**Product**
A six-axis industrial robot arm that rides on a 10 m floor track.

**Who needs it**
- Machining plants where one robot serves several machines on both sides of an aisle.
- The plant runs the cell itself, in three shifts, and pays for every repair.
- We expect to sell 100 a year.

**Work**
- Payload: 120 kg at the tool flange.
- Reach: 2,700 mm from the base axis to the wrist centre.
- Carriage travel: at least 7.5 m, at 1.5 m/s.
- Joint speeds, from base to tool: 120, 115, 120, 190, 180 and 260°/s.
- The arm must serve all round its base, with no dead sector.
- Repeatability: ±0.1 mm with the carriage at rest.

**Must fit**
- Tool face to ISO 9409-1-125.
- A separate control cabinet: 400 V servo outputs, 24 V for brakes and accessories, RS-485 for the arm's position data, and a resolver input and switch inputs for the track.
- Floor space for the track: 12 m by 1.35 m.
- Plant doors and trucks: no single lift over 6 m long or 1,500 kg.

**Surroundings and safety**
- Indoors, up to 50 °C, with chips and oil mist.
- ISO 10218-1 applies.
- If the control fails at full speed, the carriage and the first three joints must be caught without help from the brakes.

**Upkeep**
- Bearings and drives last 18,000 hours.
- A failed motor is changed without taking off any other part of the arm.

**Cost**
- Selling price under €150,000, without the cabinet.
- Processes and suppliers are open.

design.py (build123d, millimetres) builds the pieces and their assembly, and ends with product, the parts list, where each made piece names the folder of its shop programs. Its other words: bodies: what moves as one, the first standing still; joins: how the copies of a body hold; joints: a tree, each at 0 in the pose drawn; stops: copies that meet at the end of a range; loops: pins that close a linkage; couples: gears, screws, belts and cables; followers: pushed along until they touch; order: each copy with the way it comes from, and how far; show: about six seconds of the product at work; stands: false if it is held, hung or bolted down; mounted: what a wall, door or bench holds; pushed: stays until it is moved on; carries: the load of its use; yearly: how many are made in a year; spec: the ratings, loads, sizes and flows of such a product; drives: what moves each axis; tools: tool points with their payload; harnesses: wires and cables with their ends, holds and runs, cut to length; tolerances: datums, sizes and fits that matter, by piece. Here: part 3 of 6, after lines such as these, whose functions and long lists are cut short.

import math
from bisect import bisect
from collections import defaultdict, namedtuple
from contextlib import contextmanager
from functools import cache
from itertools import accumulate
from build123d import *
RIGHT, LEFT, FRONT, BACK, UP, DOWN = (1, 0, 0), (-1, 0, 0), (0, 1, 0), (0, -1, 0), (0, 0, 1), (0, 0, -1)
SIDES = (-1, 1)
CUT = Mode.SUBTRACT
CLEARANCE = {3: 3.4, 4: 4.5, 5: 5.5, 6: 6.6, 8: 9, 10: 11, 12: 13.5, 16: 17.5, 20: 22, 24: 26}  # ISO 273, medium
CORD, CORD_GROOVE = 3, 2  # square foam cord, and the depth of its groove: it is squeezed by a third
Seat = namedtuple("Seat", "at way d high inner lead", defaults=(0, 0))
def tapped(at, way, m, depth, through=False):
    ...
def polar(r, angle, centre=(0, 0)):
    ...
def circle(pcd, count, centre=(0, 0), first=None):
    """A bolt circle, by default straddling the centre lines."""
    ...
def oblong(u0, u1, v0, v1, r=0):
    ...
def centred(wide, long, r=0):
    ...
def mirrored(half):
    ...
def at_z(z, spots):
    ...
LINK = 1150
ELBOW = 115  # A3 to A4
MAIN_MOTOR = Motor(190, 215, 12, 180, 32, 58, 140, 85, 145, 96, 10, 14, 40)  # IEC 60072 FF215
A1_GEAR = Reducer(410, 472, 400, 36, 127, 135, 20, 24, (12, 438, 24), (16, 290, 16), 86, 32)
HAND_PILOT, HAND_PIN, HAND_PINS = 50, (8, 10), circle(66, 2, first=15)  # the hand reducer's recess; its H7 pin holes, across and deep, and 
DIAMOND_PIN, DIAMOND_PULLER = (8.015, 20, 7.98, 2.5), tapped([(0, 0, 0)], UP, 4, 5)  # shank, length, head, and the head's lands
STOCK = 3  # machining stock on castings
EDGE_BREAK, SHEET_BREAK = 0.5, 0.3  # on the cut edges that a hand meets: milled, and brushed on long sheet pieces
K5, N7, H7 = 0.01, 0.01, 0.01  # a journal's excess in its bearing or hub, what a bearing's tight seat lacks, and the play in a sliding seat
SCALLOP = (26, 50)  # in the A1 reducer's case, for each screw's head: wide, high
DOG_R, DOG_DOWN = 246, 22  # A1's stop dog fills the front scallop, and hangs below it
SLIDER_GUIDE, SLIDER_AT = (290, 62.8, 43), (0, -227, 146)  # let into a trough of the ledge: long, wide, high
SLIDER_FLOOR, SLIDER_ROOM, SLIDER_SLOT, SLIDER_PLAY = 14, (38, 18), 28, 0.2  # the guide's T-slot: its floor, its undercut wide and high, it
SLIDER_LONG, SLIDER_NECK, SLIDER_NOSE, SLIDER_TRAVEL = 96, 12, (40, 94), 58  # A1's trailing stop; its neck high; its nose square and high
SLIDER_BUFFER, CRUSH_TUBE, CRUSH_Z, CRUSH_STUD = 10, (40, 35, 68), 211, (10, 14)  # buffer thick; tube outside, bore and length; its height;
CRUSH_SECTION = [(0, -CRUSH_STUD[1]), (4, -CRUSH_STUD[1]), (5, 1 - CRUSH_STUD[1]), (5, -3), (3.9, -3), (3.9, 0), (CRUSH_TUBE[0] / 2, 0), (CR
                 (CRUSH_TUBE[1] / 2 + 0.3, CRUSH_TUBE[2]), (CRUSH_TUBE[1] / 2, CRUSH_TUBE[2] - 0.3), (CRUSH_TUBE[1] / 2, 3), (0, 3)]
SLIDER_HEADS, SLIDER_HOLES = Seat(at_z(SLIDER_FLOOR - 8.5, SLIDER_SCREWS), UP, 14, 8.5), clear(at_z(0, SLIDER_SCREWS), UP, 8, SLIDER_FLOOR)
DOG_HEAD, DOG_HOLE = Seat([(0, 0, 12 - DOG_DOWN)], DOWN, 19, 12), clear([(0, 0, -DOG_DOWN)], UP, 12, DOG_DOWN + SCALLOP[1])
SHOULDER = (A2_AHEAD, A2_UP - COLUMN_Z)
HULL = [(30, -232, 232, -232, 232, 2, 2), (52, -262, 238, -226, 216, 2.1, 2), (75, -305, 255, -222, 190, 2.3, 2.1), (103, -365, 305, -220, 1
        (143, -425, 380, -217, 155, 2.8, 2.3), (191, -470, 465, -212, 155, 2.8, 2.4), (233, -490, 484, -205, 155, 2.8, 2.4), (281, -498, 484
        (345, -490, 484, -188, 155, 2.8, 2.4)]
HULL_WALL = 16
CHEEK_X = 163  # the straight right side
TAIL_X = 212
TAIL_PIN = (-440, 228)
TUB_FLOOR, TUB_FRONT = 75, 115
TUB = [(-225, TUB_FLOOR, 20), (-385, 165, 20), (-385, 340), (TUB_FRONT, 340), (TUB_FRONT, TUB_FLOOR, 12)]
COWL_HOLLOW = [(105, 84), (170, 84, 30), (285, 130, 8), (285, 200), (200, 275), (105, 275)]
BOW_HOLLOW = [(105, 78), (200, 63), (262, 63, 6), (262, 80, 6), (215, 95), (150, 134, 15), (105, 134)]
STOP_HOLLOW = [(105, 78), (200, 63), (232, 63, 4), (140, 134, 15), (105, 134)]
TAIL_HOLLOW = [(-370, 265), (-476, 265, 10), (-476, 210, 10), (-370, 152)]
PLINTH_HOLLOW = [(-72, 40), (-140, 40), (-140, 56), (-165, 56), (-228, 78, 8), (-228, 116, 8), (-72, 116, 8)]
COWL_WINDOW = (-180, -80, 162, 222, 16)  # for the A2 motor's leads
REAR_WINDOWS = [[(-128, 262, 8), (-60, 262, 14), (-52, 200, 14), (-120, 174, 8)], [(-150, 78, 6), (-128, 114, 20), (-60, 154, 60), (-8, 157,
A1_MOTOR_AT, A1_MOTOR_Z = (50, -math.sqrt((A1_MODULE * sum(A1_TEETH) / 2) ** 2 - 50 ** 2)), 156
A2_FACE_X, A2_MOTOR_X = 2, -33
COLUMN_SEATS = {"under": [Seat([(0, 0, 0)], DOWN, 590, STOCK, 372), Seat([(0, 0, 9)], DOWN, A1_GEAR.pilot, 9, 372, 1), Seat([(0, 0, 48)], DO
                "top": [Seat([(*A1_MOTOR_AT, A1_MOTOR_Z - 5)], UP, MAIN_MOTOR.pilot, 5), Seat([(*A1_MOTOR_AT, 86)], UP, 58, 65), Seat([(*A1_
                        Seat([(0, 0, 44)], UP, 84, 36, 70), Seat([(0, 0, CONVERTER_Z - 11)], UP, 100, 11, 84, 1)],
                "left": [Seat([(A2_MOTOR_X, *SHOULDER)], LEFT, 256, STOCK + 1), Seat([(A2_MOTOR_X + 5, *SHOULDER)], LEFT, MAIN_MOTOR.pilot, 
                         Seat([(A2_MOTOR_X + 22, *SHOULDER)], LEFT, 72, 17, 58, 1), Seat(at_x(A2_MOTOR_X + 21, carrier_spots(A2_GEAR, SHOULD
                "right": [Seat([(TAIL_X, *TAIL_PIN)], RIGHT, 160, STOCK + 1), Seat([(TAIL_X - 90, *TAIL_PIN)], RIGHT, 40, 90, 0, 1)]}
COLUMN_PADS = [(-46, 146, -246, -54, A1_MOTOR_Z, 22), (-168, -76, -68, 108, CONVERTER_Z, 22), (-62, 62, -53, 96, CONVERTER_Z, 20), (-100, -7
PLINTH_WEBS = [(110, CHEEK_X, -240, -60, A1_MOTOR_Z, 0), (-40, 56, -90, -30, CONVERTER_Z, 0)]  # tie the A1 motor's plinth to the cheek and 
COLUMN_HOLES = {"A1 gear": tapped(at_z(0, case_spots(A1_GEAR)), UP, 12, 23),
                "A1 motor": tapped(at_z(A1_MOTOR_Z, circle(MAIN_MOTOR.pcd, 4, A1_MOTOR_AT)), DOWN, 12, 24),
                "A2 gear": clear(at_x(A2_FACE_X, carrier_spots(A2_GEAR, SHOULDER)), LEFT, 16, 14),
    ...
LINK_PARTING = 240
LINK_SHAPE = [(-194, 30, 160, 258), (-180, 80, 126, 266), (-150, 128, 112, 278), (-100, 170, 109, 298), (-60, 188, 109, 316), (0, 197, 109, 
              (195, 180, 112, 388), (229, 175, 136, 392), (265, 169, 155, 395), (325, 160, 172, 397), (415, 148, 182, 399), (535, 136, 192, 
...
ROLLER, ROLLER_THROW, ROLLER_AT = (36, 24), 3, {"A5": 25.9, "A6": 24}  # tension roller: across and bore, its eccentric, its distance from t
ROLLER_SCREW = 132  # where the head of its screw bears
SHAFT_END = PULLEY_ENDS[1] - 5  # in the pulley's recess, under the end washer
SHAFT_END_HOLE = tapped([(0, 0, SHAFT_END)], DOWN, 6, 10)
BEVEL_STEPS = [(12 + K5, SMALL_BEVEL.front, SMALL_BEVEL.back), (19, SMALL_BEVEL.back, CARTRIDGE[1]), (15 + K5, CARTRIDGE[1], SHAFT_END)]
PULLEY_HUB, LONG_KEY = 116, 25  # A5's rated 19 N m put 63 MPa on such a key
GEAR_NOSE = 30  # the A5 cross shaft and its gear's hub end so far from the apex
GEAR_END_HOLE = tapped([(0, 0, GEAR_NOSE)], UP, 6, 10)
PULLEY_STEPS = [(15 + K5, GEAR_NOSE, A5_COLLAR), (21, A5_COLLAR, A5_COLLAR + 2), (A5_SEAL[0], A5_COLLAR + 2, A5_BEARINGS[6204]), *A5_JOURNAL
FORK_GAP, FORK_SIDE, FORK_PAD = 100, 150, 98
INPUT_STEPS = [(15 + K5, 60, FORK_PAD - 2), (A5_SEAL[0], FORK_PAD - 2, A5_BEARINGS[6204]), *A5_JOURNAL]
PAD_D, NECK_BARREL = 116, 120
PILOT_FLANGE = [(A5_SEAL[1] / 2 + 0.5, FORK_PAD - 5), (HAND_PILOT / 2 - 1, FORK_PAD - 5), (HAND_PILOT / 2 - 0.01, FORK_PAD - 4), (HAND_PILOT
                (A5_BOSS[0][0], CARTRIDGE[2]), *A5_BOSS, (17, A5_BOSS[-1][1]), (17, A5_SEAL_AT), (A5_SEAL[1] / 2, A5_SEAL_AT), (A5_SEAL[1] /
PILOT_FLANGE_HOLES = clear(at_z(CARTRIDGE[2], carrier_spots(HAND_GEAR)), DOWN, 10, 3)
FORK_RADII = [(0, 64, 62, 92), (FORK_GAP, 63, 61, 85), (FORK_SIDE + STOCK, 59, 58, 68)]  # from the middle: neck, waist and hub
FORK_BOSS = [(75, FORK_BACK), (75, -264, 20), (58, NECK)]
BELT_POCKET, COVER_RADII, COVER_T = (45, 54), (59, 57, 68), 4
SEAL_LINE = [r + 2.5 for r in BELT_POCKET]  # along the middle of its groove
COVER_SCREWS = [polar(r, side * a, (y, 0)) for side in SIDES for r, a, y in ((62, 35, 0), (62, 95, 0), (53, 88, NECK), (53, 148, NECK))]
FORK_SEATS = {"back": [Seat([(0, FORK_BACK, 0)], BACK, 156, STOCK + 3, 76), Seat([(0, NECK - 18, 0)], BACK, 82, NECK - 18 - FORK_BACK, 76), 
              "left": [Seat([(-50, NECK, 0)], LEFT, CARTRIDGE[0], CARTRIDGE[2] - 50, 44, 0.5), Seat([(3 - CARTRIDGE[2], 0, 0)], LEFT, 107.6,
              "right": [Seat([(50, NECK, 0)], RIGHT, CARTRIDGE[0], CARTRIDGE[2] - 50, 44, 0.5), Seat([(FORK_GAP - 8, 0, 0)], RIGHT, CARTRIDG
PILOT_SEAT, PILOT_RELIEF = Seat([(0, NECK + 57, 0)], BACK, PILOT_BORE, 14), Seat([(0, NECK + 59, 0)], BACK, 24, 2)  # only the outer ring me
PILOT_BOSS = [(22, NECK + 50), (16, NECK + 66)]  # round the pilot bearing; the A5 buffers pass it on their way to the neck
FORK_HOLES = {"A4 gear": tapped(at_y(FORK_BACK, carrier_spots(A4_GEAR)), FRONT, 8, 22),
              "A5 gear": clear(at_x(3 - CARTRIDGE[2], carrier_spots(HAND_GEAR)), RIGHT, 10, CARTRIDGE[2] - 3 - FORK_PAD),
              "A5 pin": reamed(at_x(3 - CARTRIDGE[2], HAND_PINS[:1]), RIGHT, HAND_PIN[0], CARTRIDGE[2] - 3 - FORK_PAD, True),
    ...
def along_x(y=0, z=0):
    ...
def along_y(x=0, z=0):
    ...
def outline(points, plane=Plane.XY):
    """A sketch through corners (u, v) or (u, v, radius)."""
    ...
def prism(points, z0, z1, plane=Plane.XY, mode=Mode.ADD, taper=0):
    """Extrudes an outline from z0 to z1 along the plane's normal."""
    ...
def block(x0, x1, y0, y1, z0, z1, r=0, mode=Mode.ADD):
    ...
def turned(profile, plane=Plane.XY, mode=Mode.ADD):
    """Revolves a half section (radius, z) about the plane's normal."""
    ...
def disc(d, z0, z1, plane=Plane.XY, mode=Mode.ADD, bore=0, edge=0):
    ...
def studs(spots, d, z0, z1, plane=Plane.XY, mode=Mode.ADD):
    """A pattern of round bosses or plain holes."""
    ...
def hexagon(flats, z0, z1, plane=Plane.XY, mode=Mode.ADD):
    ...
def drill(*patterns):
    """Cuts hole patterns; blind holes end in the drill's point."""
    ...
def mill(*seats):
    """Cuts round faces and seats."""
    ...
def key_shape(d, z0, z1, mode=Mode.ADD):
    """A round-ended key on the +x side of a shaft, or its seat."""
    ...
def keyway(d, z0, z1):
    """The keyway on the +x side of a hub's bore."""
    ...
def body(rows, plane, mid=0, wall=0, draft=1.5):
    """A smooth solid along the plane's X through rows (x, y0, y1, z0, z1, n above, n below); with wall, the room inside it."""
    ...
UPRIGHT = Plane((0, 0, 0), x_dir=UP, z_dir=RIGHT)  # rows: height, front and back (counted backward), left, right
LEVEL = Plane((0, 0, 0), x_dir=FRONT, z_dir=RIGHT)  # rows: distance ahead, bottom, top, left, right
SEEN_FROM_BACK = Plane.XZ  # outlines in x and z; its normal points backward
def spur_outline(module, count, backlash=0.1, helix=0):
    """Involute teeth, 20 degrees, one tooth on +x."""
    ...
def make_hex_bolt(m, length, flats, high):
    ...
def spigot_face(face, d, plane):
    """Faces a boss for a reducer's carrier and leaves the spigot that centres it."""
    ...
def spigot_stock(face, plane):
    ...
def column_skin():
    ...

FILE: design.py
@cache
def column_rooms():
    """What the cores leave: gear chamber, tub with its windows, motor cowl, and the bow under it."""
    axis = along_x(*SHOULDER)
    with BuildPart() as chamber:
        turned([(0, 0), (72, 0), (68, 120, 15), (0, 120)], Plane.XY.shift_origin((*A1_MOTOR_AT, 0)))
        turned([(0, -10), (184, -10), (180, 130), (0, 130)], mode=Mode.INTERSECT)
        prism(PLINTH_HOLLOW, -28, CHEEK_X - 18, Plane.YZ)
        turned([(0, -10), (188, -10), (186, 45, 6), (76, 45), (73, 36), (36, 36), (35, 90), (0, 90)])  # with the boss of the centre gear's bearing
    with BuildPart() as tail:
        prism(TAIL_HOLLOW, 12, CHEEK_X - 16, Plane.YZ)
        block(-40, 12, -446, -370, 206, TAIL_HOLLOW[0][1])
        disc(80, TAIL_X - 104, TAIL_X, along_x(*TAIL_PIN), CUT)
    with BuildPart() as bow:
        add(body(HULL[1:], UPRIGHT, wall=HULL_WALL + 2))
        block(-230, -32, TUB_FRONT + 16, 420, 66, 274, mode=Mode.INTERSECT)
        disc(338, -240, 0, axis, CUT)
    with BuildPart() as tub:
        add(body(HULL[1:], UPRIGHT, wall=HULL_WALL))
        prism(TUB, -230, 40, Plane.YZ, Mode.INTERSECT)
        prism(TUB, 30, CHEEK_X - 14, Plane.YZ)
        prism(BOW_HOLLOW, 8, 87, Plane.YZ)
        prism(STOP_HOLLOW, 87, CHEEK_X - 22, Plane.YZ)
        add(tail.part)
        for window in REAR_WINDOWS:
            prism(window, 190, 510, SEEN_FROM_BACK)
        prism([(-430, 172), (-382, 172), (-402, 261), (-430, 261)], -150, -114, Plane.YZ)  # the windows' edges end blunt
        block(-68, -8, -388, -338, 148, 184)
        prism([(-8, -247), (-60, -237), (-105, -214), (-130, -270), (-8, -270)], 62, 80)
        for x0, x1, y0, y1, top, r in COLUMN_PADS + PLINTH_WEBS:
            block(x0, x1, y0, y1, 60, top + STOCK, r, CUT)
    with BuildPart() as cowl:
        turned([(0, A2_MOTOR_X - STOCK), (140, A2_MOTOR_X - STOCK, 10), (152, -70, 30), (153, -240), (0, -240)], axis)
        prism(oblong(*COWL_WINDOW), -280, 5 - TUB_FRONT, SEEN_FROM_BACK)
        prism(COWL_HOLLOW, -135, -40, Plane.YZ)
        block(-174, -130, 212, 243, 148, 170)
    return chamber.part, tub.part, cowl.part, bow.part


def make_rotating_column():
    with BuildPart() as column:
        add(column_skin())
        for room in column_rooms():
            add(room, mode=CUT)
        for x0, x1, y0, y1, top, r in COLUMN_PADS:
            block(x0, x1, y0, y1, top, top + STOCK, r, CUT)
        spigot_face(A2_FACE_X, 300, along_x(*SHOULDER))
        mill(*[s for seats in COLUMN_SEATS.values() for s in seats])
        drill(*COLUMN_HOLES.values())
    return column.part


@cache
def link_skin():
    x0, x1, r = ROD_LUG
    edge = [polar(LINK_RIDGE[0], math.degrees(math.atan2(max(z - LINK, 0), half)), (half, z)) for z, half, _, _ in LINK_SHAPE[7:-1]]
    with BuildPart() as skin:
        add(body(LINK_ROWS, UPRIGHT, LINK_PARTING))
        with BuildSketch(Plane.YZ.offset(LINK_PARTING + 1)):
            with BuildLine():
                ridge = Spline(*edge, (0, LINK_SHAPE[-1][0] + LINK_RIDGE[0] + 2), *[(-y, z) for y, z in reversed(edge)])
                Line(ridge @ 1, ridge @ 0)
            make_face()
        extrude(amount=LINK_RIDGE[1] / 2, both=True)
        for spot in LINK_BOSSES:
            turned([(0, 380), (20, 380), (17, LINK_BOSS_X), (0, LINK_BOSS_X)], along_x(*spot))
        turned([(0, LINK_HUB_X - STOCK), (188, LINK_HUB_X - STOCK), (190.3, 232), (0, 232)], along_x())
        turned([(0, LINK_HEAD_X - STOCK), (162, LINK_HEAD_X - STOCK), (163, 236), (0, 236)], along_x(0, LINK))
        turned([(0, x0), (r - 3, x0, 8), (r, LINK_PARTING + 1), (r - 3, x1, 14), (0, x1)], along_x(*ROD_PIN))
        prism([(-165, 4), (-BUFFER_PAD_Y, 4, 4), (-BUFFER_PAD_Y, 160, 4), (-165, 185)], BUFFER_X - 18, 238, Plane.YZ)
        prism(FRONT_LUG, FRONT_LUG_X, LINK_PARTING + 1, Plane.YZ)
        prism(LINK_FLAT, -150, 150, SEEN_FROM_BACK, CUT)
        block(200, 280, -100, 100, LINK_TIP, LINK_TIP + 20, mode=CUT)
        turned([(0, LINK_HUB_X + 58), (155, LINK_HUB_X + 58, 6), (157, LINK_HUB_X - 5), (0, LINK_HUB_X - 5)], along_x(), CUT)
        turned([(0, LINK_HEAD_X + 27), (131, LINK_HEAD_X + 27), (133, LINK_HEAD_X - 5), (0, LINK_HEAD_X - 5)], along_x(0, LINK), CUT)
    return skin.part


@cache
def link_rooms():
    """What the cores leave: the long hollow, the open scoop at A2, the slot of the rod's eye and the opening at A3."""
    with BuildPart() as hollow:
        add(body(LINK_ROWS[4:22], UPRIGHT, LINK_PARTING + 12, LINK_WALL))
        disc(380, 90, LINK_HUB_FLOOR + 2, along_x(), CUT)
        disc(320, 190, LINK_HEAD_FLOOR + 2, along_x(0, LINK), CUT)
        prism([(x - LINK_WALL, z + side * 16) for (x, z), side in zip(LINK_FLAT, (-1, -1, 1, 1))], -150, 150, SEEN_FROM_BACK, CUT)
        prism([(-200, -70), (-119, -70), (-119, 90, 66), (-200, 90)], 160, 345, Plane.YZ, CUT)
    with BuildPart() as scoop:
        prism([(166, -215), (LINK_HUB_FLOOR + 1, -160, 30), (LINK_HUB_FLOOR + 1, -52, 20), (420, -52), (420, -215)], -230, 230, SEEN_FROM_BACK)
        turned([(0, LINK_HUB_FLOOR), (122, LINK_HUB_FLOOR), (128, 420), (0, 420)], along_x(10, -25))
    with BuildPart() as slot:
        prism(ROD_SLOT, 212, 260, Plane.YZ)
    with BuildPart() as opening:
        turned([(0, LINK_HEAD_FLOOR), (108, LINK_HEAD_FLOOR), (114, 420), (0, 420)], along_x(0, LINK - 10))
    with BuildPart() as bosses:
        for x, y, z in LINK_HOLDERS:
            turned([(0, x - HOLDER_BOSS - 1), (19, x - HOLDER_BOSS - 1), (16, x), (0, x)], along_x(y, z))
    return hollow.part - bosses.part, scoop.part - bosses.part, slot.part, opening.part - bosses.part


def make_link_arm():
    with BuildPart() as link:
        add(link_skin())
        for room in link_rooms():
            add(room, mode=CUT)
        mill(*LINK_SEATS["inner"], *LINK_SEATS["outer"])
        drill(*LINK_HOLES.values())
        break_rims(link, *[Plane.YZ.offset(seat.at[0][0]) for seat in LINK_SEATS["inner"][::2]])
    return link.part

@cache
def arm_skin():
    (y, z), (long, high) = HATCH_AT, HATCH
    with BuildPart() as elbow:
        turned([(0, -40), (ELBOW_R, -40), (ELBOW_R + 1, 0), (ELBOW_R - 1, A3_FACE_X + STOCK), (0, A3_FACE_X + STOCK)], along_x())
        prism(ELBOW_MOUTH, -200, 200, SEEN_FROM_BACK, CUT)
    with BuildPart() as skin:
        add(body(ARM_ROWS, LEVEL))
        turned([(0, A3_FACE_X + 1), (TAB_ROOM, A3_FACE_X + 1), (TAB_ROOM + 2, TAB_WAY[1]), TAB_WAY, (TAB_WAY[0] + 1, 140), (0, 140)], along_x(), CUT)
        add(elbow.part)
        spigot_stock(A3_FACE_X, along_x())
        prism(STOP_LUG, 20, STOP_LUG_X, Plane.YZ)
        prism(STOP_LUG_HOLLOW, 120, STOP_LUG_X, Plane.YZ, CUT)
        turned([(92, A3_FACE_X + 5), (94, A3_FACE_X - 10, 4), (124, A3_FACE_X - 10, 4), (126, A3_FACE_X + 5)], along_x(), CUT)
        block(*LOAD_PAD[:4], 225, LOAD_PAD[4], 10)
        block(-73, 73, LOAD_PAD[2] - 12, LOAD_PAD[3] + 12, 222, 240, 14)
        prism(oblong(y - long / 2 - 18, y + long / 2 + 18, z - high / 2 - 18, z + high / 2 + 18, 18), -80, HATCH_X, Plane.YZ, taper=3)
        turned([(0, 95), (44, 95), (41, CONDUIT_INLET[0]), (0, CONDUIT_INLET[0])], along_x(*CONDUIT_INLET[1:]))
        turned([(0, -145), (44, -145), (41, CONDUIT_OUTLET[0]), (0, CONDUIT_OUTLET[0])], along_x(*CONDUIT_OUTLET[1:]))
    return skin.part


@cache
def arm_rooms():
    (y, z), (long, high) = HATCH_AT, HATCH
    with BuildPart() as room:
        add(body(ARM_ROWS, LEVEL, 3, ARM_WALL))
        block(-200, 200, ARM_BACK + 24, ARM_FRONT - 30, -100, 300, mode=Mode.INTERSECT)
        disc(2 * ELBOW_R + 6, -200, 90, along_x(), CUT)
        disc(2 * (TAB_ROOM + 3 + ARM_WALL), 88, 200, along_x(), CUT)
        for x, *spot in (ARM_BOND, *ARM_HOLDERS[:2]):
            disc(24, x, 200, along_x(*spot), CUT)
        studs([ARM_HOLDERS[2][:2]], 24, 120, ARM_HOLDERS[2][2], mode=CUT)
        disc(204, ARM_FRONT - 40, ARM_FRONT + 10, along_y(0, ELBOW))
        for shaft in REAR_SHAFTS:
            disc(90, ARM_BACK - 10, ARM_BACK + 28, along_y(*shaft))
            disc(JAW_HUB[0] + 5, ARM_FRONT - 40, ARM_FRONT + 10, along_y(*shaft))
        prism(oblong(y - long / 2, y + long / 2, z - high / 2, z + high / 2, 25), HATCH_X - 5, -70, Plane.YZ)
        for x, _ in REAR_SHAFTS:
            prism(LEAD_SLOT, x - 28, x + 28, Plane.YZ)
    with BuildPart() as pocket:
        face, floor = A3_MOTOR_X - STOCK, A3_MOTOR_X + 10
        turned([(0, face), (42, face), (44, floor, 4), (85, floor, 4), (87, face), (128, face), (130, -180), (0, -180)], along_x())
    return room.part, pocket.part


def make_forearm():
    with BuildPart() as arm:
        add(arm_skin())
        for room in arm_rooms():
            add(room, mode=CUT)
        spigot_face(A3_FACE_X, 284, along_x())
        mill(*[s for seats in ARM_SEATS.values() for s in seats])
        drill(*ARM_HOLES.values())
        break_rims(arm, Plane.ZX.offset(ARM_BACK))
        r, (start, end) = ELBOW_R - 1, ELBOW_RIM
        section = Plane((0, 0, 0), x_dir=(0, *polar(1, start)), z_dir=(0, *polar(1, start - 90)))
        revolve(outline([(r - EDGE_BREAK - 1, A3_FACE_X + 1), (r + 1, A3_FACE_X - EDGE_BREAK - 1), (r + 1, A3_FACE_X + 1)], section), Axis.X, end - start, mode=CUT)
    return arm.part


def plate(points, thick, *holes, windows=()):
    """A flat piece on z = 0."""
    with BuildPart() as flat:
        prism(points, 0, thick)
        for window in windows:
            prism(window, 0, thick, mode=CUT)
        if holes:
            drill(*holes)
    return flat.part


def folded(line, thick, radius):
    """The outline of a sheet bent square along its middle line."""
    line, sides = [Vector(*p) for p in line], ([], [])
    ways = [(b - a).normalized() for a, b in zip(line, line[1:])]
    for k, p in enumerate(line):
        a, b = ways[max(k - 1, 0)], ways[min(k, len(ways) - 1)]
        out, bend = Vector(UP).cross(a + b) / (1 + a.dot(b)), a.cross(b).Z
        for side, points in zip(SIDES, sides):
            q = p + out * (side * thick / 2)
            points.append((q.X, q.Y, 0 if abs(bend) < 1e-6 else radius + thick * (bend * side < 0)))
    return sides[0] + sides[1][::-1]


def square_tube(size, wall, r, half, plane, *holes):
    with BuildPart() as tube:
        prism(centred(size, size, r), -half, half, plane)
        prism(centred(size - 2 * wall, size - 2 * wall, r - wall), -half, half, plane, CUT)
        drill(*holes)
    return tube.part


def make_beam():
    return square_tube(BEAM, BEAM_WALL, BEAM_R, BEAM_LONG / 2, Plane.XZ, BEAM_HOLES)


def make_cross_member(holes=MEMBER_HOLES, *more):
    return square_tube(MEMBER, MEMBER_WALL, MEMBER_R, MEMBER_HALF, Plane.YZ, holes, *more)


def make_anchor_member():
    return make_cross_member(ANCHOR_HOLES, BED_EARTH)


def make_end_member():
    return make_cross_member(END_MEMBER_HOLES)


def make_beam_cap():
    return plate(centred(BEAM, BEAM, BEAM_R), CAP_T)


def make_sole_plate():
    return plate(SOLE, SOLE_T, SOLE_HOLE)


def make_gusset():
    return plate(GUSSET, GUSSET_T, windows=[oblong(-BEAM, 0, 0, BEAM, BEAM_R)])


def make_floor_pad():
    wide, long, thick = FLOOR_PAD
    with BuildPart() as pad:
        prism(centred(wide, long), 0, thick)
        for side in SIDES:
            block(-wide, wide, side * FLOOR_PAD_STEP[0], side * long, FLOOR_PAD_STEP[1], thick, mode=CUT)
        drill(*FLOOR_PAD_HOLES.values())
    return pad.part


def make_levelling_bolt():
    long, flats, head, bore = LEVEL_BOLT
    with BuildPart() as bolt:
        add(make_hex_bolt(36, long, flats, head))
        disc(bore, -long, head, mode=CUT)
    return bolt.part


def make_splice_pad():
    return plate(centred(SPLICE_LONG - 10, SPLICE_Z[1] - SPLICE_Z[0], 5), SPLICE_T[0], SPLICE_HOLES, SPLICE_PIN_HOLES)


def fishplate_blank():
    return plate(centred(2 * SPLICE_LONG, SPLICE_Z[1] - SPLICE_Z[0], 5), SPLICE_T[1], FISHPLATE_HOLES, FISHPLATE_PIN_HOLES)


def make_fishplate():
    return deburred(fishplate_blank(), SPLICE_T[1], holes=True)


def make_rail_pad():
    inner, outer, seat, top = PAD
    with BuildPart() as pad:
        prism([(inner, 0), (outer, 0), (outer, seat), (-RAIL[0][0], seat), (-RAIL[0][0], top), (inner, top)], -BAY, BAY, SEEN_FROM_BACK)
        drill(PAD_HOLES)
    return pad.part


def make_rack_bar():
    left, right, top = RACK_BAR
    with BuildPart() as bar:
        prism([(left, 0), (right, 0), (right, RACK_Z - MEMBER_TOP), (RACK_BACK, RACK_Z - MEMBER_TOP), (RACK_BACK, top), (left, top)], -BAY, BAY, SEEN_FROM_BACK)
        drill(RACK_BAR_HOLES)
    return bar.part


def make_limit_cam():
    (thick, long, high), (ramp, rise) = CAM, CAM_RAMP
    return plate(mirrored([(long / 2, 0), (long / 2, high - rise), (long / 2 - ramp, high)]), thick)


def make_rail(long):
    with BuildPart() as rail:
        prism(mirrored(RAIL), -long, 0, SEEN_FROM_BACK)
        studs(RAIL_SCREWS[long], 14, 0, RAIL_SEAT, mode=CUT)
        studs(RAIL_SCREWS[long], 20, RAIL_SEAT, RAIL[-1][1], mode=CUT)
    return rail.part


def make_ball_block():
    wide, long, top, under = BLOCK
    with BuildPart() as runner:
        prism(centred(wide, 97), under, top)
        prism(centred(wide - 2, long, 3), under, top - 9)  # end caps with wipers
        for side in SIDES:
            disc(10, side * long / 2, side * (long / 2 + 12), along_y(0, top - 17))  # lubricant ports
        prism(mirrored([(x + 0.04, z + 0.04 * (z > 30)) for x, z in RAIL]), -long, long, SEEN_FROM_BACK, CUT)
        drill(BLOCK_HOLES)
    return runner.part


def make_rack(long=BAY):
    lean, flank = math.tan(math.radians(RACK_HELIX)), math.tan(math.radians(20)) / math.cos(math.radians(RACK_HELIX))
    gap = [(RACK_LINE + h, side * (RACK_PITCH / 4 + 0.05 + h * flank)) for side, h in ((-1, 5), (-1, -5), (1, -5), (1, 5))]
    with BuildPart() as rack:
        block(RACK_BACK, RACK_LINE + RACK_MODULE, -BAY / 2, long - BAY / 2, 0, RACK_HIGH)
        with BuildSketch(), Locations((0, lean * RACK_HIGH / 2)), GridLocations(1, RACK_PITCH, 1, round(BAY / RACK_PITCH) + 2):
            Polygon(*gap, align=None)
        extrude(amount=RACK_HIGH * math.hypot(1, lean), dir=(0, -lean, 1), mode=CUT)
        studs(RACK_SCREWS, 11, 0, RACK_HIGH, mode=CUT)
        studs(RACK_SCREWS, 17, RACK_HIGH - 11, RACK_HIGH, mode=CUT)
    return rack.part


def make_track_pinion():
    wide = PINION_Z[1] - PINION_Z[0]
    twist = math.degrees(wide * math.tan(math.radians(RACK_HELIX)) / PINION_R)
    with BuildPart() as pinion:
        add(Solid.extrude_linear_with_rotation(spur_outline(RACK_MODULE, PINION_TEETH, 0.3, RACK_HELIX).rotate(Axis.Z, -twist / 2), (0, 0, 0), (0, 0, wide), twist))
        disc(45, -1, wide + 1, mode=CUT)
        keyway(45, -1, wide + 1)
    return pinion.part


def make_gearbox_housing():
    half = MAIN_MOTOR.flange / 2
    with BuildPart() as housing:
        disc(DRIVE_PLATE[2] - 0.04, -64, 1, edge=1)
        disc(150, 0, GEARBOX_TOP - 30)
        block(-half, half, -half, half, GEARBOX_TOP - 30, GEARBOX_TOP, 22)
        turned([(0, -64), (27.53, -64), (27.53, 8), (52, 8), (52, 40), (30, 40), (30, GEARBOX_TOP - 5), (MAIN_MOTOR.pilot / 2, GEARBOX_TOP - 5), (MAIN_MOTOR.pilot / 2, GEARBOX_TOP), (0, GEARBOX_TOP)], mode=CUT)
        drill(*GEARBOX_HOLES)
    return housing.part


def make_gearbox_output():
    low, high = (z - CARRIAGE_Z for z in PINION_Z)
    with BuildPart() as output:
        disc(45 + 2 * K5, low, high + 2, edge=1)
        disc(55, high, 9)
        disc(100, 8.05, 16)
        studs(circle(57, 3), 45, 16, 32)  # planets
        key_shape(45, low + 4, high - 4)
        drill(GEARBOX_END_HOLE)
    return output.part


def make_gearbox_input():
    m = MAIN_MOTOR
    with BuildPart() as sun:
        turned([(m.shaft / 2, 6), (29.97, 6), (29.97, m.reach + 8), (5.7, m.reach + 8), (5.7, GEARBOX_TOP - 17), (0, GEARBOX_TOP - 17), (0, m.reach + 1), (m.shaft / 2, m.reach + 1)])
        keyway(m.shaft, 5, m.reach)
    return sun.part


def make_drive_plate():
    with BuildPart() as drive:
        disc(DRIVE_PLATE[0], -DRIVE_PLATE[1], 0, bore=DRIVE_PLATE[2], edge=1)
        mill(*DRIVE_SEATS)
        drill(*DRIVE_HOLES, NOZZLE_HOLE)
    return drive.part


def make_pinion_nozzle():
    with BuildPart() as nozzle:
        disc(8, -10, 0)
        hexagon(13, 0, 30)
        disc(5, 0, 18, along_x(0, 26))  # spout
        disc(9, -16, 0, along_x(0, 10))  # hose port
    return nozzle.part


def carriage_blank():
    with BuildPart() as blank:
        block(*CARRIAGE, 0, CARRIAGE_BLANK, CARRIAGE_CORNER)
        studs([DRIVE_AT], DRIVE_WINDOW, 0, CARRIAGE_BLANK, mode=CUT)
    return blank.part


def make_carriage_plate():
    with BuildPart() as carriage:
        add(carriage_blank())
        block(*CARRIAGE, CARRIAGE_T, CARRIAGE_BLANK, mode=CUT)
        for shoulder, edge in zip(BLOCK_SHOULDERS, CARRIAGE):
            block(shoulder, edge, *CARRIAGE[2:], 0, BLOCK_REBATE, mode=CUT)
        under, rebates, top = carriage.edges().filter_by(Plane.XY).group_by(Axis.Z)
        chamfer(under + top + [edge for edge in rebates if abs(edge.center().X) > -BLOCK_SHOULDERS[0] + 1], EDGE_BREAK)
        mill(*CARRIAGE_SEATS)
        drill(*CARRIAGE_HOLES.values())
    return carriage.part


def make_stop_base():
    return plate(centred(*STOP_BASE[:2], 5), STOP_BASE[2], STOP_BASE_HOLES)


def make_stop_upright():
    return plate(mirrored(STOP), STOP_T, STOP_HOLES)


def make_round_buffer(d, high, m, stud):
    with BuildPart() as buffer:
        turned([(0, -stud), (m / 2, -stud), (m / 2, 0), (d / 2, 0), (d / 2, high, 3), (0, high)])
    return buffer.part


def make_end_buffer():
    d, long, stroke, _ = END_BUFFER
    with BuildPart() as cylinder:
        disc(10, -STOP_T, 0, edge=0.5)
        disc(d, 0, long, edge=2)
        disc(20.06, long - stroke - 18, long, mode=CUT)
    return cylinder.part


def make_buffer_ram():
    d, long, stroke, cap = END_BUFFER
    with BuildPart() as ram:
        turned([(0, long - 18), (10, long - 18), (10, long + stroke), (20, long + stroke), (20, long + stroke + cap, 3), (0, long + stroke + cap)])
    return ram.part


def pin_flats(head, land, z0, z1):
    """Relieves a locating pin's head along x, and leaves two lands."""
    for side in SIDES:
        prism([(side * land / 2, -head / 2), (side * 0.35 * head, 0), (side * land / 2, head / 2), (side * head, head / 2), (side * head, -head / 2)], z0, z1, mode=CUT)


def make_foot_pin(flat_sided):
    shank, long, head, land = FOOT_PIN
    with BuildPart() as pin:
        turned([(0, 0), (shank / 2 - 1, 0), (shank / 2, 1), (shank / 2, long / 2), (head / 2, long / 2), (head / 2, long - 8), (head / 2 - 2, long), (0, long)])
        if flat_sided:
            pin_flats(head, land, long / 2, long)
    return pin.part


def make_diamond_pin():
    (shank, long, head, land), seat = DIAMOND_PIN, HAND_PIN[1]
    with BuildPart() as pin:
        turned([(0, 0), (shank / 2 - 0.5, 0), (shank / 2, 0.5), (shank / 2, seat), (head / 2, seat), (head / 2, long - 2), (head / 2 - 0.6, long), (0, long)])
        pin_flats(head, land, seat, long)
        drill(DIAMOND_PULLER)
    return pin.part


def face_on(piece, plane):
    """The piece's face in a plane; of several, that with the longest outline."""
    return max((face for face in piece.faces().filter_by(plane) if abs(plane.to_local_coords(face.center()).Z) < 0.01), key=lambda face: face.outer_wire().length)


def free_rim(piece, plane):
    """The long arc of a round face that runs into the casting on one side."""
    return face_on(piece, plane).outer_wire().edges().sort_by(SortBy.LENGTH)[-1]


def break_rims(piece, *planes):
    """Breaks the edge round each milled face that a hand meets."""
    for plane in planes:
        chamfer(face_on(piece, plane).outer_wire().edges(), EDGE_BREAK)


def deburred(blank, thick, holes=False):
    """A sheet piece that is too long to tumble: the cut edges of its outline and windows, and of its holes if they lie open, are broken on both sides."""
    with BuildPart() as piece:
        add(blank)
        across = piece.edges().filter_by(lambda edge: abs(edge.length - thick) < 0.01)
        cuts = piece.faces().filter_by(lambda face: any(edge in across for edge in face.edges()))
        chamfer([edge for edge in cuts.edges() if edge not in across and (holes or not edge.is_closed)], SHEET_BREAK)
    return piece.part


def guard_blank():
    with BuildPart() as guard:
        prism(folded([(x - BEAM_SIDE, z - GUARD_SCREW_Z) for x, z in GUARD], SHEET, SHEET), 0.5 - GUARD_LONG / 2, GUARD_LONG / 2 - 0.5, SEEN_FROM_BACK)
        studs([(y, 0) for y in GUARD_SCREWS], 7, 0, SHEET, Plane.YZ, CUT)
        studs([(x - BEAM_SIDE, y - math.copysign(GUARD_LONG / 2, y)) for x, y in STRAP_SCREWS], 6, 100, 200, mode=CUT)
    return guard.part


def make_guard():
    return deburred(guard_blank(), SHEET)


def tray_blank():
    with BuildPart() as tray:
        prism(folded([(x - CHAIN_X, z - MEMBER_TOP) for x, z in TRAY], SHEET, SHEET), 0.5 - BAY, BAY - 0.5, SEEN_FROM_BACK)
        studs(TRAY_SCREWS, CLEARANCE[8], 0, SHEET, mode=CUT)
    return tray.part


def make_chain_tray():
    return deburred(tray_blank(), SHEET)


def make_guard_rib():
    return plate(RIB, RIB_T)


def make_guard_strap():
    return plate(centred(56, 56, 3), STRAP_T, STRAP_HOLES)


def make_mast_side():
    return deburred(plate(MAST, MAST_T), MAST_T)


def make_mast_top():
    return plate(centred(2 * (MAST_INSIDE + MAST_T), 130, 3), MAST_TOP_T, MAST_TOP_HOLES)


def make_mast_foot():
    return plate(centred(2 * MAST_INSIDE, 80), MAST_T, MAST_FOOT_HOLES)


def chain_section(z, inset=(0, 0)):
    return oblong(inset[0] - CHAIN_WIDE / 2, CHAIN_WIDE / 2 - inset[0], z - CHAIN_THICK / 2 + inset[1], z + CHAIN_THICK / 2 - inset[1])


def chain_run(z, end):
    """A straight run of the closed chain from its bend to its strain relief."""
    prism(chain_section(z), -CHAIN_LOOP, -end, SEEN_FROM_BACK)
    prism(chain_section(z, CHAIN_WALLS), -CHAIN_LOOP, CHAIN_CLAMP - end, SEEN_FROM_BACK, CUT)
    for x, d in CHAIN_CABLES.values():
        disc(d, end - CHAIN_CLAMP, end, along_y(x, z), CUT)


def make_chain_moving_run():
    z = CHAIN_RUNS[1]
    with BuildPart() as chain:
        for inset, mode in (((0, 0), Mode.ADD), (CHAIN_WALLS, CUT)):
            revolve(outline(chain_section(z, inset), SEEN_FROM_BACK.offset(-CHAIN_LOOP)), Axis((0, CHAIN_LOOP, sum(CHAIN_Z) / 2), RIGHT), 180, mode=mode)
        chain_run(z, CHAIN_END)
        block(-CHAIN_WIDE / 2, CHAIN_WIDE / 2, CHAIN_END - 80, CHAIN_END, CHAIN_Z[1] - 13, CHAIN_Z[1])
        drill(CHAIN_HOLES)
    return chain.part


def make_chain_fixed_run():
    floor = MEMBER_TOP + SHEET
    with BuildPart() as chain:
        chain_run(CHAIN_RUNS[0], CHAIN_FIXED)
        for side in SIDES:
            block(side * 68, side * CHAIN_WIDE / 2, CHAIN_FIXED - 40, CHAIN_ANCHOR + 35, floor, floor + 4)
            block(side * (CHAIN_WIDE / 2 - 4), side * CHAIN_WIDE / 2, CHAIN_FIXED - 40, CHAIN_FIXED, floor, CHAIN_Z[0])
        studs([(x, CHAIN_ANCHOR + y) for x, y in CHAIN_SCREWS], CLEARANCE[8], floor, floor + 4, mode=CUT)
    return chain.part


def make_limit_bracket():
    with BuildPart() as bracket:
        prism(folded(LIMIT_LINE, LIMIT_T, LIMIT_T), -28, 28, SEEN_FROM_BACK)
        studs([(-20, y) for y, _ in LIMIT_SCREWS], CLEARANCE[6], -LIMIT_T, 0, mode=CUT)
        with BuildSketch(Plane.YZ), Locations(*LIMIT_SCREWS):  # the slots set how far the cams lift the switch's roller
            SlotCenterToCenter(6, CLEARANCE[5], rotation=90)
        extrude(amount=LIMIT_T, mode=CUT)
    return bracket.part


def make_limit_switch():
    with BuildPart() as switch:
        prism([(LIMIT_T, -32), (70, -32, 3), (70, -72, 3), (19, -72), (19, -102), (LIMIT_T, -102)], -22, 22, SEEN_FROM_BACK)
        studs([(11.5, 0)], 10.06, -102, -80, mode=CUT)
        prism(oblong(38, 64, -64, -38, 2), 22, 24, SEEN_FROM_BACK)
        disc(12, 22, 34, along_y(16, -45))
        drill(LIMIT_HOLES)
    return switch.part


def make_limit_plunger():
    d, axle = LIMIT_ROLLER
    with BuildPart() as plunger:
        studs([(11.5, 0)], 10, axle - 1.5, -86)
        disc(d, 9, 14, along_x(0, axle), edge=0.4)
    return plunger.part


def make_lubricator():
    with BuildPart() as pump:
        prism(centred(134, 90, 8), 0, 10)
        prism(centred(86, 86, 10), 10, 80)
        turned([(0, 80), (38, 80), (38, 190, 12), (0, 190)])
        block(-40, 40, -60, -43, 14, 40)  # metering distributor
        studs(PUMP_SCREWS, CLEARANCE[8], 0, 10, mode=CUT)
    return pump.part


def pocket_end(z0):
    """Half of a pocket's frame and its neck down to z0, and its window."""
    (wide, low, top), (clear_wide, sill, lintel) = POCKET_FRAME, POCKET_WINDOW
    return [(POCKET_NECK / 2, z0), (POCKET_NECK / 2, low, 8), (wide / 2, low, 18), (wide / 2, top, 22)], oblong(-clear_wide / 2, clear_wide / 2, sill, lintel, 3)


def pocket_blank():
    half, window = pocket_end(0)
    with BuildPart() as pocket:
        prism(folded(POCKET_LINE, POCKET_T, POCKET_BEND), -120, 120, Plane.YZ)
        prism(mirrored(half), -POCKET_HALF, POCKET_HALF, SEEN_FROM_BACK, Mode.INTERSECT)
        prism(window, -POCKET_HALF, POCKET_HALF, SEEN_FROM_BACK, CUT)
        drill(*POCKET_HOLES)
    return pocket.part


def make_fork_pocket():
    return deburred(pocket_blank(), POCKET_T, holes=True)


def make_cable_tube():
    return make_turned(CABLE_TUBE_SECTION)


def make_cable_liner():
    return make_turned(LINER_SECTION)


def make_oil_vessel():
    d, up = VESSEL
    with BuildPart() as vessel:
        with Locations((0, 0, up)):
            Sphere(d / 2)
        disc(10, -8, 0)
        hexagon(17, 0, up - 20)
        with Locations((0, 0, up)):
            Sphere(d / 2 - 1.5, mode=CUT)
        disc(4, -8, up, mode=CUT)
    return vessel.part


def make_buffer_bar():
    side, long = BUFFER_BAR
    spots = [(0, z - sum(BUFFER_SCREWS) / 2) for z in BUFFER_SCREWS]
    with BuildPart() as bar:
        prism(mirrored([(side / 2, 0), (side / 2, side, 5)]), -long / 2, long / 2, SEEN_FROM_BACK)
        studs(spots, CLEARANCE[8], 0, 4, mode=CUT)
        studs(spots, 15, 4, side, mode=CUT)
    return bar.part


def dog_outline():
    half = SCALLOP[0] / 2 - 0.1
    with BuildSketch() as sketch:
        Circle(half)
        Rectangle(DOG_R - A1_GEAR.case_screws[1] / 2, 2 * half, align=(Align.MIN, Align.CENTER))
    return sketch.sketch


def make_stop_dog():
    with BuildPart() as dog:
        extrude(Pos(0, 0, -DOG_DOWN) * dog_outline(), amount=DOG_DOWN + SCALLOP[1])
        mill(DOG_HEAD)
        drill(DOG_HOLE)
    return dog.part


def make_trailing_stop():
    (wide, high), (nose, top) = SLIDER_ROOM, SLIDER_NOSE
    sole = high - SLIDER_PLAY
    with BuildPart() as slider:
        prism(centred(SLIDER_LONG, wide - 2 * SLIDER_PLAY, 3), 0, sole)
        prism(centred(SLIDER_LONG, SLIDER_SLOT - 2 * SLIDER_PLAY), sole, sole + SLIDER_NECK)
        prism(centred(nose, nose, 3), sole + SLIDER_NECK, top)
    return slider.part


def make_stop_guide():
    long, wide, high = SLIDER_GUIDE
    with BuildPart() as guide:
        prism(centred(long, wide, 2), 0, high)
        prism(centred(long, SLIDER_SLOT), SLIDER_FLOOR, high, mode=CUT)
        prism(centred(long, SLIDER_ROOM[0]), SLIDER_FLOOR, SLIDER_FLOOR + SLIDER_ROOM[1], mode=CUT)
        mill(SLIDER_HEADS)
        drill(SLIDER_HOLES)
    return guide.part

def make_crush_tube():
    return make_turned(CRUSH_SECTION)


def make_slider_buffer():
    r, spigot = CRUSH_TUBE[0] / 2, CRUSH_TUBE[1] / 2 + 0.03
    return make_turned([(0, -2), (spigot - 0.3, -2), (spigot, -1.7), (spigot, 0), (r, 0), (r, SLIDER_BUFFER, 1), (0, SLIDER_BUFFER)])


def sector(r0, r1, half):
    """A sketch of part of a ring, about +x."""
    with BuildSketch() as sketch:
        Circle(r1)
        Circle(r0, mode=CUT)
        Polygon((0, 0), polar(2 * r1, -half), polar(2 * r1, half), align=None, mode=Mode.INTERSECT)
    return sketch.sketch


def make_stop_tab():
    with BuildPart() as tab:
        extrude(sector(*STOP_TAB[:3]), amount=STOP_TAB[3])
        extrude(sector(STOP_TAB[0], *STOP_EARS), amount=STOP_TAB[3])
        drill(STOP_TAB_HOLES)
    return tab.part


def make_turned(section, *holes):
    with BuildPart() as piece:
        turned(section)
        if holes:
            drill(*holes)
    return piece.part


def make_pivot_pin():
    return make_turned(PIVOT_PIN, PIVOT_PULLER)


def make_cylinder_eye():
    d, thick, flat = CYLINDER_EYE
    with BuildPart() as eye:
        turned(EYE_SECTION)
        block(flat, d, -d, d, -thick, thick, mode=CUT)
    return eye.part


def make_cylinder_base():
    with BuildPart() as base:
        turned(CYLINDER_BASE)
        for holes in (BREATHER, *BREATHER_WAYS):
            drill(holes)
    return base.part


def make_cylinder_barrel():
    return make_turned(BARREL_SECTION)


def make_manifold():
    with BuildPart() as manifold:
        prism(mirrored(MANIFOLD), -MANIFOLD_WIDE / 2, MANIFOLD_WIDE / 2, Plane.YZ)
        mill(*MANIFOLD_SEATS)
        for holes in MANIFOLD_HOLES:
            drill(holes)
    return manifold.part


def make_piston_rod():
    return make_turned(ROD_SECTION)


def make_piston():
    return make_turned(PISTON, PISTON_HOLE)


def make_rod_gland():
    return make_turned(GLAND, GLAND_HOLES)


def make_guide_ring():
    d, wide = GUIDE_RING
    with BuildPart() as ring:
        disc(d, 0, wide, bore=ROD, edge=0.3)
        block(0, d, -1, 1, 0, wide, mode=CUT)
    return ring.part


def make_rod_eye():
    d, thick, shank = ROD_EYE
    with BuildPart() as eye:
        with BuildSketch() as side:
            Circle(d / 2)
            Rectangle(BALANCER_LONG - ROD_ENDS[1], shank, align=(Align.MAX, Align.CENTER))
            fillet(side.vertices().group_by(Axis.X)[1], 20)
        extrude(amount=thick / 2, both=True)
        mill(Seat([(0, 0, -thick / 2)], UP, BUSH[0], thick, 0, 1))
        drill(ROD_EYE_HOLE)
    return eye.part


def make_accumulator():
    d, middle, half = ACCUMULATOR
    with BuildPart() as shell:
        turned([(0, middle - half), (d / 2, middle - half, 56), (d / 2, middle + half, 56), (0, middle + half)])
        hexagon(32, 0, 18)
        turned([(0, -12), (9, -12), (9, 10), (15, 10), (15, middle), (18, middle), (18, middle + half + 12, 2), (0, middle + half + 12)])
        turned([(0, -12), (4, -12), (4, middle - half + 5), (d / 2 - 5, middle - half + 5, 51), (d / 2 - 5, middle + half - 5, 51), (0, middle + half - 5)], mode=CUT)
    return shell.part


def make_pressure_gauge():
    d, out, back = GAUGE
    with BuildPart() as gauge:
        disc(14, -12, 0)
        hexagon(19, 0, out + 10)
        turned([(0, 0), (6, 0), (6, back - 14), (10, back - 14), (10, back), (d / 2 - 2, back, 3), (d / 2 - 2, back + 20), (d / 2, back + 20), (d / 2, back + 28, 2), (d / 2 - 4, back + 28),
                (d / 2 - 4, back + 25), (0, back + 25)], along_x(0, out))
        prism([(-2, -5), (2, -5), (0, 22)], back + 25, back + 26, along_x(0, out))
        with BuildSketch(along_x(0, out).offset(back + 25)) as ticks, PolarLocations(d / 2 - 7, 11, -45, 270, endpoint=True):
            Rectangle(4, 0.8)
        extrude(ticks.sketch, amount=-0.3, mode=CUT)
    return gauge.part


def stepped(steps, edge=0.5, bore=0, sealed=()):
    """The half section of a shaft from its steps (diameter, from, to), chamfered at both ends and where a seal's lip slides on."""
    (d0, z0, _), (d1, _, z1) = steps[0], steps[-1]
    shoulders = []
    for (a, _, z), (b, _, _) in zip(steps, steps[1:]):
        lead = edge * (max(a, b) in sealed and abs(a - b) > 4)
        shoulders += [(a / 2, z), (b / 2, z)] if not lead else [(a / 2, z), (b / 2 - lead, z), (b / 2, z + 2 * lead)] if b > a else [(a / 2, z - 2 * lead), (a / 2 - lead, z), (b / 2, z)]
    return [(bore / 2, z0), (d0 / 2 - edge, z0), (d0 / 2, z0 + edge), *shoulders, (d1 / 2, z1 - edge), (d1 / 2 - edge, z1), (bore / 2, z1)]


def pinion_section(axis):
    groove, wide = CIRCLIP_GROOVE
    return stepped([(19 + K5, PINION_END, HOUSING[0] - 3), (20, HOUSING[0] - 3, HOUSING[0] - wide), (groove, HOUSING[0] - wide, HOUSING[0]), (20 + K5, HOUSING[0], HOUSING[2]), (26, HOUSING[2], WHEEL_AT[axis] - 1),
                    (SPUR_MODULE * (SPUR_TEETH[0] + 2), WHEEL_AT[axis] - 1, WHEEL_AT[axis] + WHEEL_WIDE + 1)])


def make_pinion_shaft(axis):
    z = WHEEL_AT[axis] - 1
    with BuildPart() as shaft:
        turned([p for p in pinion_section(axis) if p[1] < z] + [(13, z), (0, z)])
        extrude(Pos(0, 0, z) * spur_outline(SPUR_MODULE, SPUR_TEETH[0]), amount=WHEEL_WIDE + 2)
        key_shape(*PINION_KEY[:2], sum(PINION_KEY[1:]), CUT)
    return shaft.part


def make_a4_pinion_shaft():
    return make_pinion_shaft("A4")


def make_a5_pinion_shaft():
    return make_pinion_shaft("A5")


def make_spur_wheel(axis):
    with BuildPart() as wheel:
        extrude(spur_outline(SPUR_MODULE, SPUR_TEETH[1]), amount=WHEEL_WIDE)
        mill(Seat([(0, 0, 0)], UP, WHEEL_BORES[axis] - WHEEL_GRIP, WHEEL_WIDE, 0, 0.5))
        keyway(WHEEL_BORES[axis], 0, WHEEL_WIDE)
    return wheel.part


def make_a4_wheel():
    return make_spur_wheel("A4")


def make_a5_wheel():
    return make_spur_wheel("A5")


def make_coupling():
    with BuildPart() as coupling:
        turned(COUPLING_SECTION)
        keyway(19, 0, COUPLING[1])
        drill(COUPLING_HOLES)
    return coupling.part


def keyed_shafts():
    """Half section and keyseats (shaft size, start, length) of each plain shaft."""
    pulley_key, a5_key = (15, PULLEY_HUB + 1, LONG_KEY), (20, A5_HUB[0] + 1, 18)
    return {"tube": (stepped(TUBE_STEPS, bore=TUBE_BORE), [(25, z, 16) for z in TUBE_KEYS]),
            "inner": (stepped(INNER_STEPS, sealed=INNER_SEAL[:1]), [(d, z, 16) for d, z in zip((19, 12), INNER_KEYS)]),
            "stub": (stepped(STUB_STEPS), [STUB_KEY]),
            "bevel": (stepped(BEVEL_STEPS), [(12, SMALL_BEVEL.front + 2, 16), pulley_key]),
            "pulley": (stepped(PULLEY_STEPS, sealed=A5_SEAL[:1]), [(15, GEAR_NOSE + 2, LONG_KEY), a5_key]),
            "input": (stepped(INPUT_STEPS, sealed=A5_SEAL[:1]), [(15, INPUT_STEPS[0][1] + 4, LONG_KEY), a5_key])}


def make_keyed_shaft(kind):
    section, seats = keyed_shafts()[kind]
    with BuildPart() as shaft:
        turned(section)
        for d, z, long in seats:
            key_shape(d, z, z + long, CUT)
        if kind in ("bevel", "pulley"):
            drill(SHAFT_END_HOLE if kind == "bevel" else GEAR_END_HOLE)
    return shaft.part


def make_connecting_shaft():
    return make_turned(SHAFT_SECTION)


def make_shaft_stub():
    return make_keyed_shaft("stub")


def make_jaw_hub():
    d, long = JAW_HUB
    with BuildPart() as hub:
        disc(d, 0, long, bore=19, edge=0.3)
        for k in range(JAWS):
            extrude(Pos(0, 0, long) * Rot(0, 0, 360 * (k + 0.5) / JAWS) * sector(SPIDER[0] / 2, d / 2 - 0.3, 45 / JAWS), amount=(JAW_GAP + SPIDER[1]) / 2)
        chamfer(hub.edges().group_by(Axis.Z)[-1], 1)
        keyway(19, 0, long)
        drill(JAW_LOCK)
    return hub.part


def make_spider():
    core, wide = SPIDER
    with BuildPart() as spider:
        disc(core, 0, wide, bore=core - 8)
        for k in range(2 * JAWS):  # the legs are squeezed between the jaws
            extrude(Rot(0, 0, 180 * (k + 0.5) / JAWS) * sector(core / 2 - 1, JAW_HUB[0] / 2 - 0.5, 45 / JAWS + 0.3), amount=wide)
    return spider.part


def make_a5_input_shaft():
    return make_keyed_shaft("input")


def make_pilot_flange():
    return make_turned(PILOT_FLANGE, PILOT_FLANGE_HOLES)


def make_a5_tube_shaft():
    return make_keyed_shaft("tube")


def make_a6_inner_shaft():
    return make_keyed_shaft("inner")


def make_bevel_shaft():
    return make_keyed_shaft("bevel")


def make_pulley_shaft():
    return make_keyed_shaft("pulley")


def make_neck_ring():
    return make_turned(NECK_SECTION)


def make_bearing_cartridge():
    return make_turned(CARTRIDGE_SECTION, CARTRIDGE_HOLES)


def make_a5_cartridge():
    return make_turned(A5_CARTRIDGE_SECTION, CARTRIDGE_HOLES)


def make_cartridge_shim():
    with BuildPart() as shim:
        disc(76, 0, SHIM, bore=CARTRIDGE[0] + 0.6)
        studs(CARTRIDGE_SCREWS, CLEARANCE[4], 0, SHIM, mode=CUT)
    return shim.part


def make_wrist_housing():
    with BuildPart() as housing:
        turned(HOUSING_SECTION)
        mill(*HOUSING_SEATS["front"], *HOUSING_SEATS["back"])
        drill(*HOUSING_HOLES.values())
    return housing.part


@cache
def make_bevel_gear(g, bore):
    r, k = g.module * g.teeth / 2, math.sqrt(0.5)
    toe = 1 - g.face * k / r
    flank = [(-1.25, 1.02), (-0.5, 0.89), (0, 0.74), (0.5, 0.54), (1, 0.3)]  # height and half thickness, in modules
    cone = {h: (r + h * g.module * k, r - h * g.module * k) for h, _ in flank}
    teeth = [polar(cone[h][0] / cone[h][1], 360 * n / g.teeth + side * math.degrees(w * g.module / cone[h][0])) for n in range(g.teeth) for side in SIDES for h, w in flank[::-side]]
    heel, tip = (r - 1.6 * g.module, r + 1.6 * g.module), (r + g.module, r - g.module)
    with BuildPart() as gear:
        add(Solid.make_loft([Wire.make_polygon([(x * z, y * z, z) for x, y in teeth]) for z in (r / 2, g.back + 1)], ruled=True))
        turned([(bore / 2, g.front), (heel[0] * toe - 0.5, g.front), (heel[0] * toe, heel[1] * toe), (tip[0] * toe, tip[1] * toe), tip, heel, (g.hub / 2, heel[1] + 3), (g.hub / 2, g.back - g.collar[1]),
                (bore / 2 + g.collar[0], g.back - g.collar[1]), (bore / 2 + g.collar[0], g.back), (bore / 2, g.back)], mode=Mode.INTERSECT)
        if bore == 15:
            disc(27, GEAR_NOSE, g.front + 1, bore=bore)
        keyway(bore, 0, g.back)
    return gear.part


def pitch_radius(teeth):
    return teeth * BELT_PITCH / 2 / math.pi


def make_pulley(teeth, flanged, bore):
    r, (z0, z1) = pitch_radius(teeth), PULLEY_ENDS
    with BuildPart() as pulley:
        with BuildSketch(Plane.XY.offset(z0)):
            Circle(r - BELT_ROOT)
            with PolarLocations(r, teeth):
                SlotOverall(5.5, 3.2, mode=CUT)
        extrude(amount=z1 - z0)
        for z in (z0, z1 - 1.5) * flanged:
            disc(2 * r + 5, z, z + 1.5)
        if bore == PULLEY_BORES["A5"]:  # recessed over its bearing and for its circlip
            disc(2 * A5_BOSS[0][0] + 2, z0, A5_HUB[0] + 1, mode=CUT)
            disc(27, A5_HUB[0], A5_HUB[0] + 1)
            disc(34, A5_HUB[1], z1, mode=CUT)
        else:
            turned([(0, PULLEY_HUB), (10, PULLEY_HUB), (10, PULLEY_HUB + 0.5), (13.5, PULLEY_HUB + 1), (13.5, z0), (0, z0)])
            disc(21, SHAFT_END, z1, mode=CUT)
        disc(bore, PULLEY_HUB, z1, mode=CUT)
        keyway(bore, PULLEY_HUB, z1)
        if r > 30:
            drill(tapped(at_z(z1, circle(46, 2)), DOWN, 6, 12))  # for a puller
    return pulley.part


def make_tension_roller():
    (across, bore), (z0, z1) = ROLLER, PULLEY_ENDS
    with BuildPart() as roller:
        disc(across, z0 + 1.5, z1 - 1.5, bore=bore + 0.06, edge=0.3)
    return roller.part


def make_roller_eccentric():
    (_, bore), (z0, z1) = ROLLER, PULLEY_ENDS
    with BuildPart() as hub:
        disc(bore + 4, CARTRIDGE[2], z1)
        disc(bore + 4, z0 + 1.45, z1 - 1.45, mode=CUT, bore=bore)
        studs([(ROLLER_THROW, 0)], CLEARANCE[6], CARTRIDGE[2], z1, mode=CUT)
        studs([(ROLLER_THROW, 0)], 11, ROLLER_SCREW, z1, mode=CUT)
        hexagon(4, z1 - 5, z1, Plane.XY.shift_origin((-7.5, 0, 0)), CUT)  # a key turns it
    return hub.part


def belt_line(axis):
    """Pitch radii, the angle at which the upper run leaves the pulleys, its length, and where the first tooth lies along it."""
    r0, r1 = map(pitch_radius, PULLEY_TEETH[axis])
    top = math.acos((r1 - r0) / NECK)
    return r0, r1, math.degrees(top), -NECK * math.sin(top), (top - math.pi / (BIG_BEVEL if axis == "A5" else SMALL_BEVEL).teeth) * r0


def belt_path(axis, h=0):
    """The runs and bends of a line h outside the pitch line, from the neck's pulley over the other and back over the tension roller."""
    r0, r1 = map(pitch_radius, PULLEY_TEETH[axis])
    wheels = [((NECK, 0), r0 + h), ((0, 0), r1 + h), ((NECK / 2, -ROLLER_AT[axis]), h - BELT_BACK - ROLLER[0] / 2)]
    pairs, edges = list(zip(wheels, wheels[1:] + wheels[:1])), []
    leave = [math.degrees(math.atan2(b[1] - a[1], b[0] - a[0]) + math.acos((ra - rb) / math.dist(a, b))) for (a, ra), (b, rb) in pairs]
    for ((a, ra), (b, rb)), start, end in zip(pairs, leave, leave[1:] + leave[:1]):
        wrap = (start - end) % math.copysign(360, rb)
        edges += [Edge.make_line(polar(ra, start, a), polar(rb, start, b)), Edge.make_three_point_arc(*[polar(rb, start - wrap * k / 2, b) for k in range(3)])]
    return edges


def make_belt(axis):
    path, first = belt_path(axis), belt_line(axis)[-1]
    run = [0, *accumulate(edge.length for edge in path)]

    def tooth(s):
        k = bisect(run, s) - 1
        u = (s - run[k]) / path[k].length
        return path[k] @ u + (path[k] % u).cross(Vector(UP)) * 1.1

    with BuildPart() as belt:
        with BuildSketch(Plane.XY.offset((sum(PULLEY_ENDS) - BELT_WIDE) / 2)):
            make_face(belt_path(axis, BELT_BACK))
            make_face(belt_path(axis, -BELT_ROOT), mode=CUT)
            with Locations(*[tooth((first + k * run[-1] / BELT_TEETH[axis]) % run[-1]) for k in range(BELT_TEETH[axis])]):
                Circle(1.4)
        extrude(amount=BELT_WIDE, dir=UP)
    return belt.part


def belt_shape(neck, hub):
    """Circles about the neck and about A5, joined by their tangents."""
    top = math.degrees(math.acos((hub - neck) / NECK))
    with BuildSketch() as sketch:
        with BuildLine():
            front = ThreePointArc(*[polar(hub, a) for a in (-top, 0, top)])
            rear = ThreePointArc(*[polar(neck, a, (NECK, 0)) for a in (top, 180, -top)])
            Line(front @ 1, rear @ 0)
            Line(rear @ 1, front @ 0)
        make_face()
    return sketch.sketch


def fork_groove():
    """The groove of the cover's seal, round a belt pocket."""
    with BuildSketch() as sketch:
        for side, mode in ((1, Mode.ADD), (-1, CUT)):
            add(belt_shape(*[r + side * CORD / 2 for r in SEAL_LINE]), mode=mode)
    return sketch.sketch


def fork_outline(neck, waist, hub):
    """The fork from the side: round at the neck and at A5, waisted between."""
    edges = [Edge.make_three_point_arc(*[polar(hub, a) for a in (-100, 0, 100)]), Edge.make_three_point_arc(*[polar(neck, a, (NECK, 0)) for a in (90, 180, 270)])]
    for side in SIDES:
        edges.append(Edge.make_spline([Vector(NECK, side * neck), Vector(0.7 * NECK, side * waist), Vector(*polar(hub, side * 100))], [Vector(RIGHT), Vector(*polar(1, side * 10))]))
    return Wire(edges)


@cache
def fork_skin():
    rows = [(-x, *radii) for x, *radii in FORK_RADII[:0:-1]] + FORK_RADII
    with BuildPart() as gap:
        prism(oblong(-FORK_GAP, FORK_GAP, NECK + 25, 120), -100, 100)
        disc(NECK_BARREL, -FORK_GAP, FORK_GAP, along_x(NECK), CUT)
        turned([(0, PILOT_BOSS[0][1]), *PILOT_BOSS, (0, PILOT_BOSS[-1][1])], along_y(), CUT)
        disc(PAD_D, -FORK_GAP, STOCK - FORK_PAD, along_x(), CUT)
    with BuildPart() as skin:
        add(Solid.make_loft([Plane.YZ.offset(x) * fork_outline(*radii) for x, *radii in rows]))
        turned([(0, FORK_BACK), *FORK_BOSS, (0, NECK)], along_y())
        add(gap.part, mode=CUT)
    return skin.part


@cache
def fork_room():
    with BuildPart() as room:
        turned([(0, -CARTRIDGE[1]), (48, -CARTRIDGE[1], 8), (48, CARTRIDGE[1], 8), (0, CARTRIDGE[1])], along_x(NECK))
        disc(76, FORK_BACK - 40, NECK, along_y())
    return room.part


def make_wrist_fork():
    with BuildPart() as fork:
        add(fork_skin())
        add(fork_room(), mode=CUT)
        for side in SIDES:
            block(side * FORK_SIDE, side * (FORK_SIDE + 10), FORK_BACK, 100, -100, 100, mode=CUT)
            extrude(Plane.YZ.offset(side * CARTRIDGE[2]) * belt_shape(*BELT_POCKET), amount=50, dir=(side, 0, 0), mode=CUT)
            extrude(Plane.YZ.offset(side * (FORK_SIDE - CORD_GROOVE)) * fork_groove(), amount=CORD_GROOVE, dir=(side, 0, 0), mode=CUT)
        disc(PAD_D + 2, -FORK_PAD, STOCK - FORK_PAD, along_x(), CUT)
        mill(PILOT_SEAT, PILOT_RELIEF, *[s for seats in FORK_SEATS.values() for s in seats])
        drill(*FORK_HOLES.values())
        break_rims(fork, *[Plane.YZ.offset(side * FORK_SIDE) for side in SIDES])
    return fork.part


def fork_cover_blank():
    with BuildPart() as cover:
        extrude(Face(fork_outline(*COVER_RADII)), amount=COVER_T, dir=UP)
        studs(COVER_SCREWS, CLEARANCE[5], 0, COVER_T, mode=CUT)
    return cover.part


def make_fork_cover():
    return deburred(fork_cover_blank(), COVER_T)
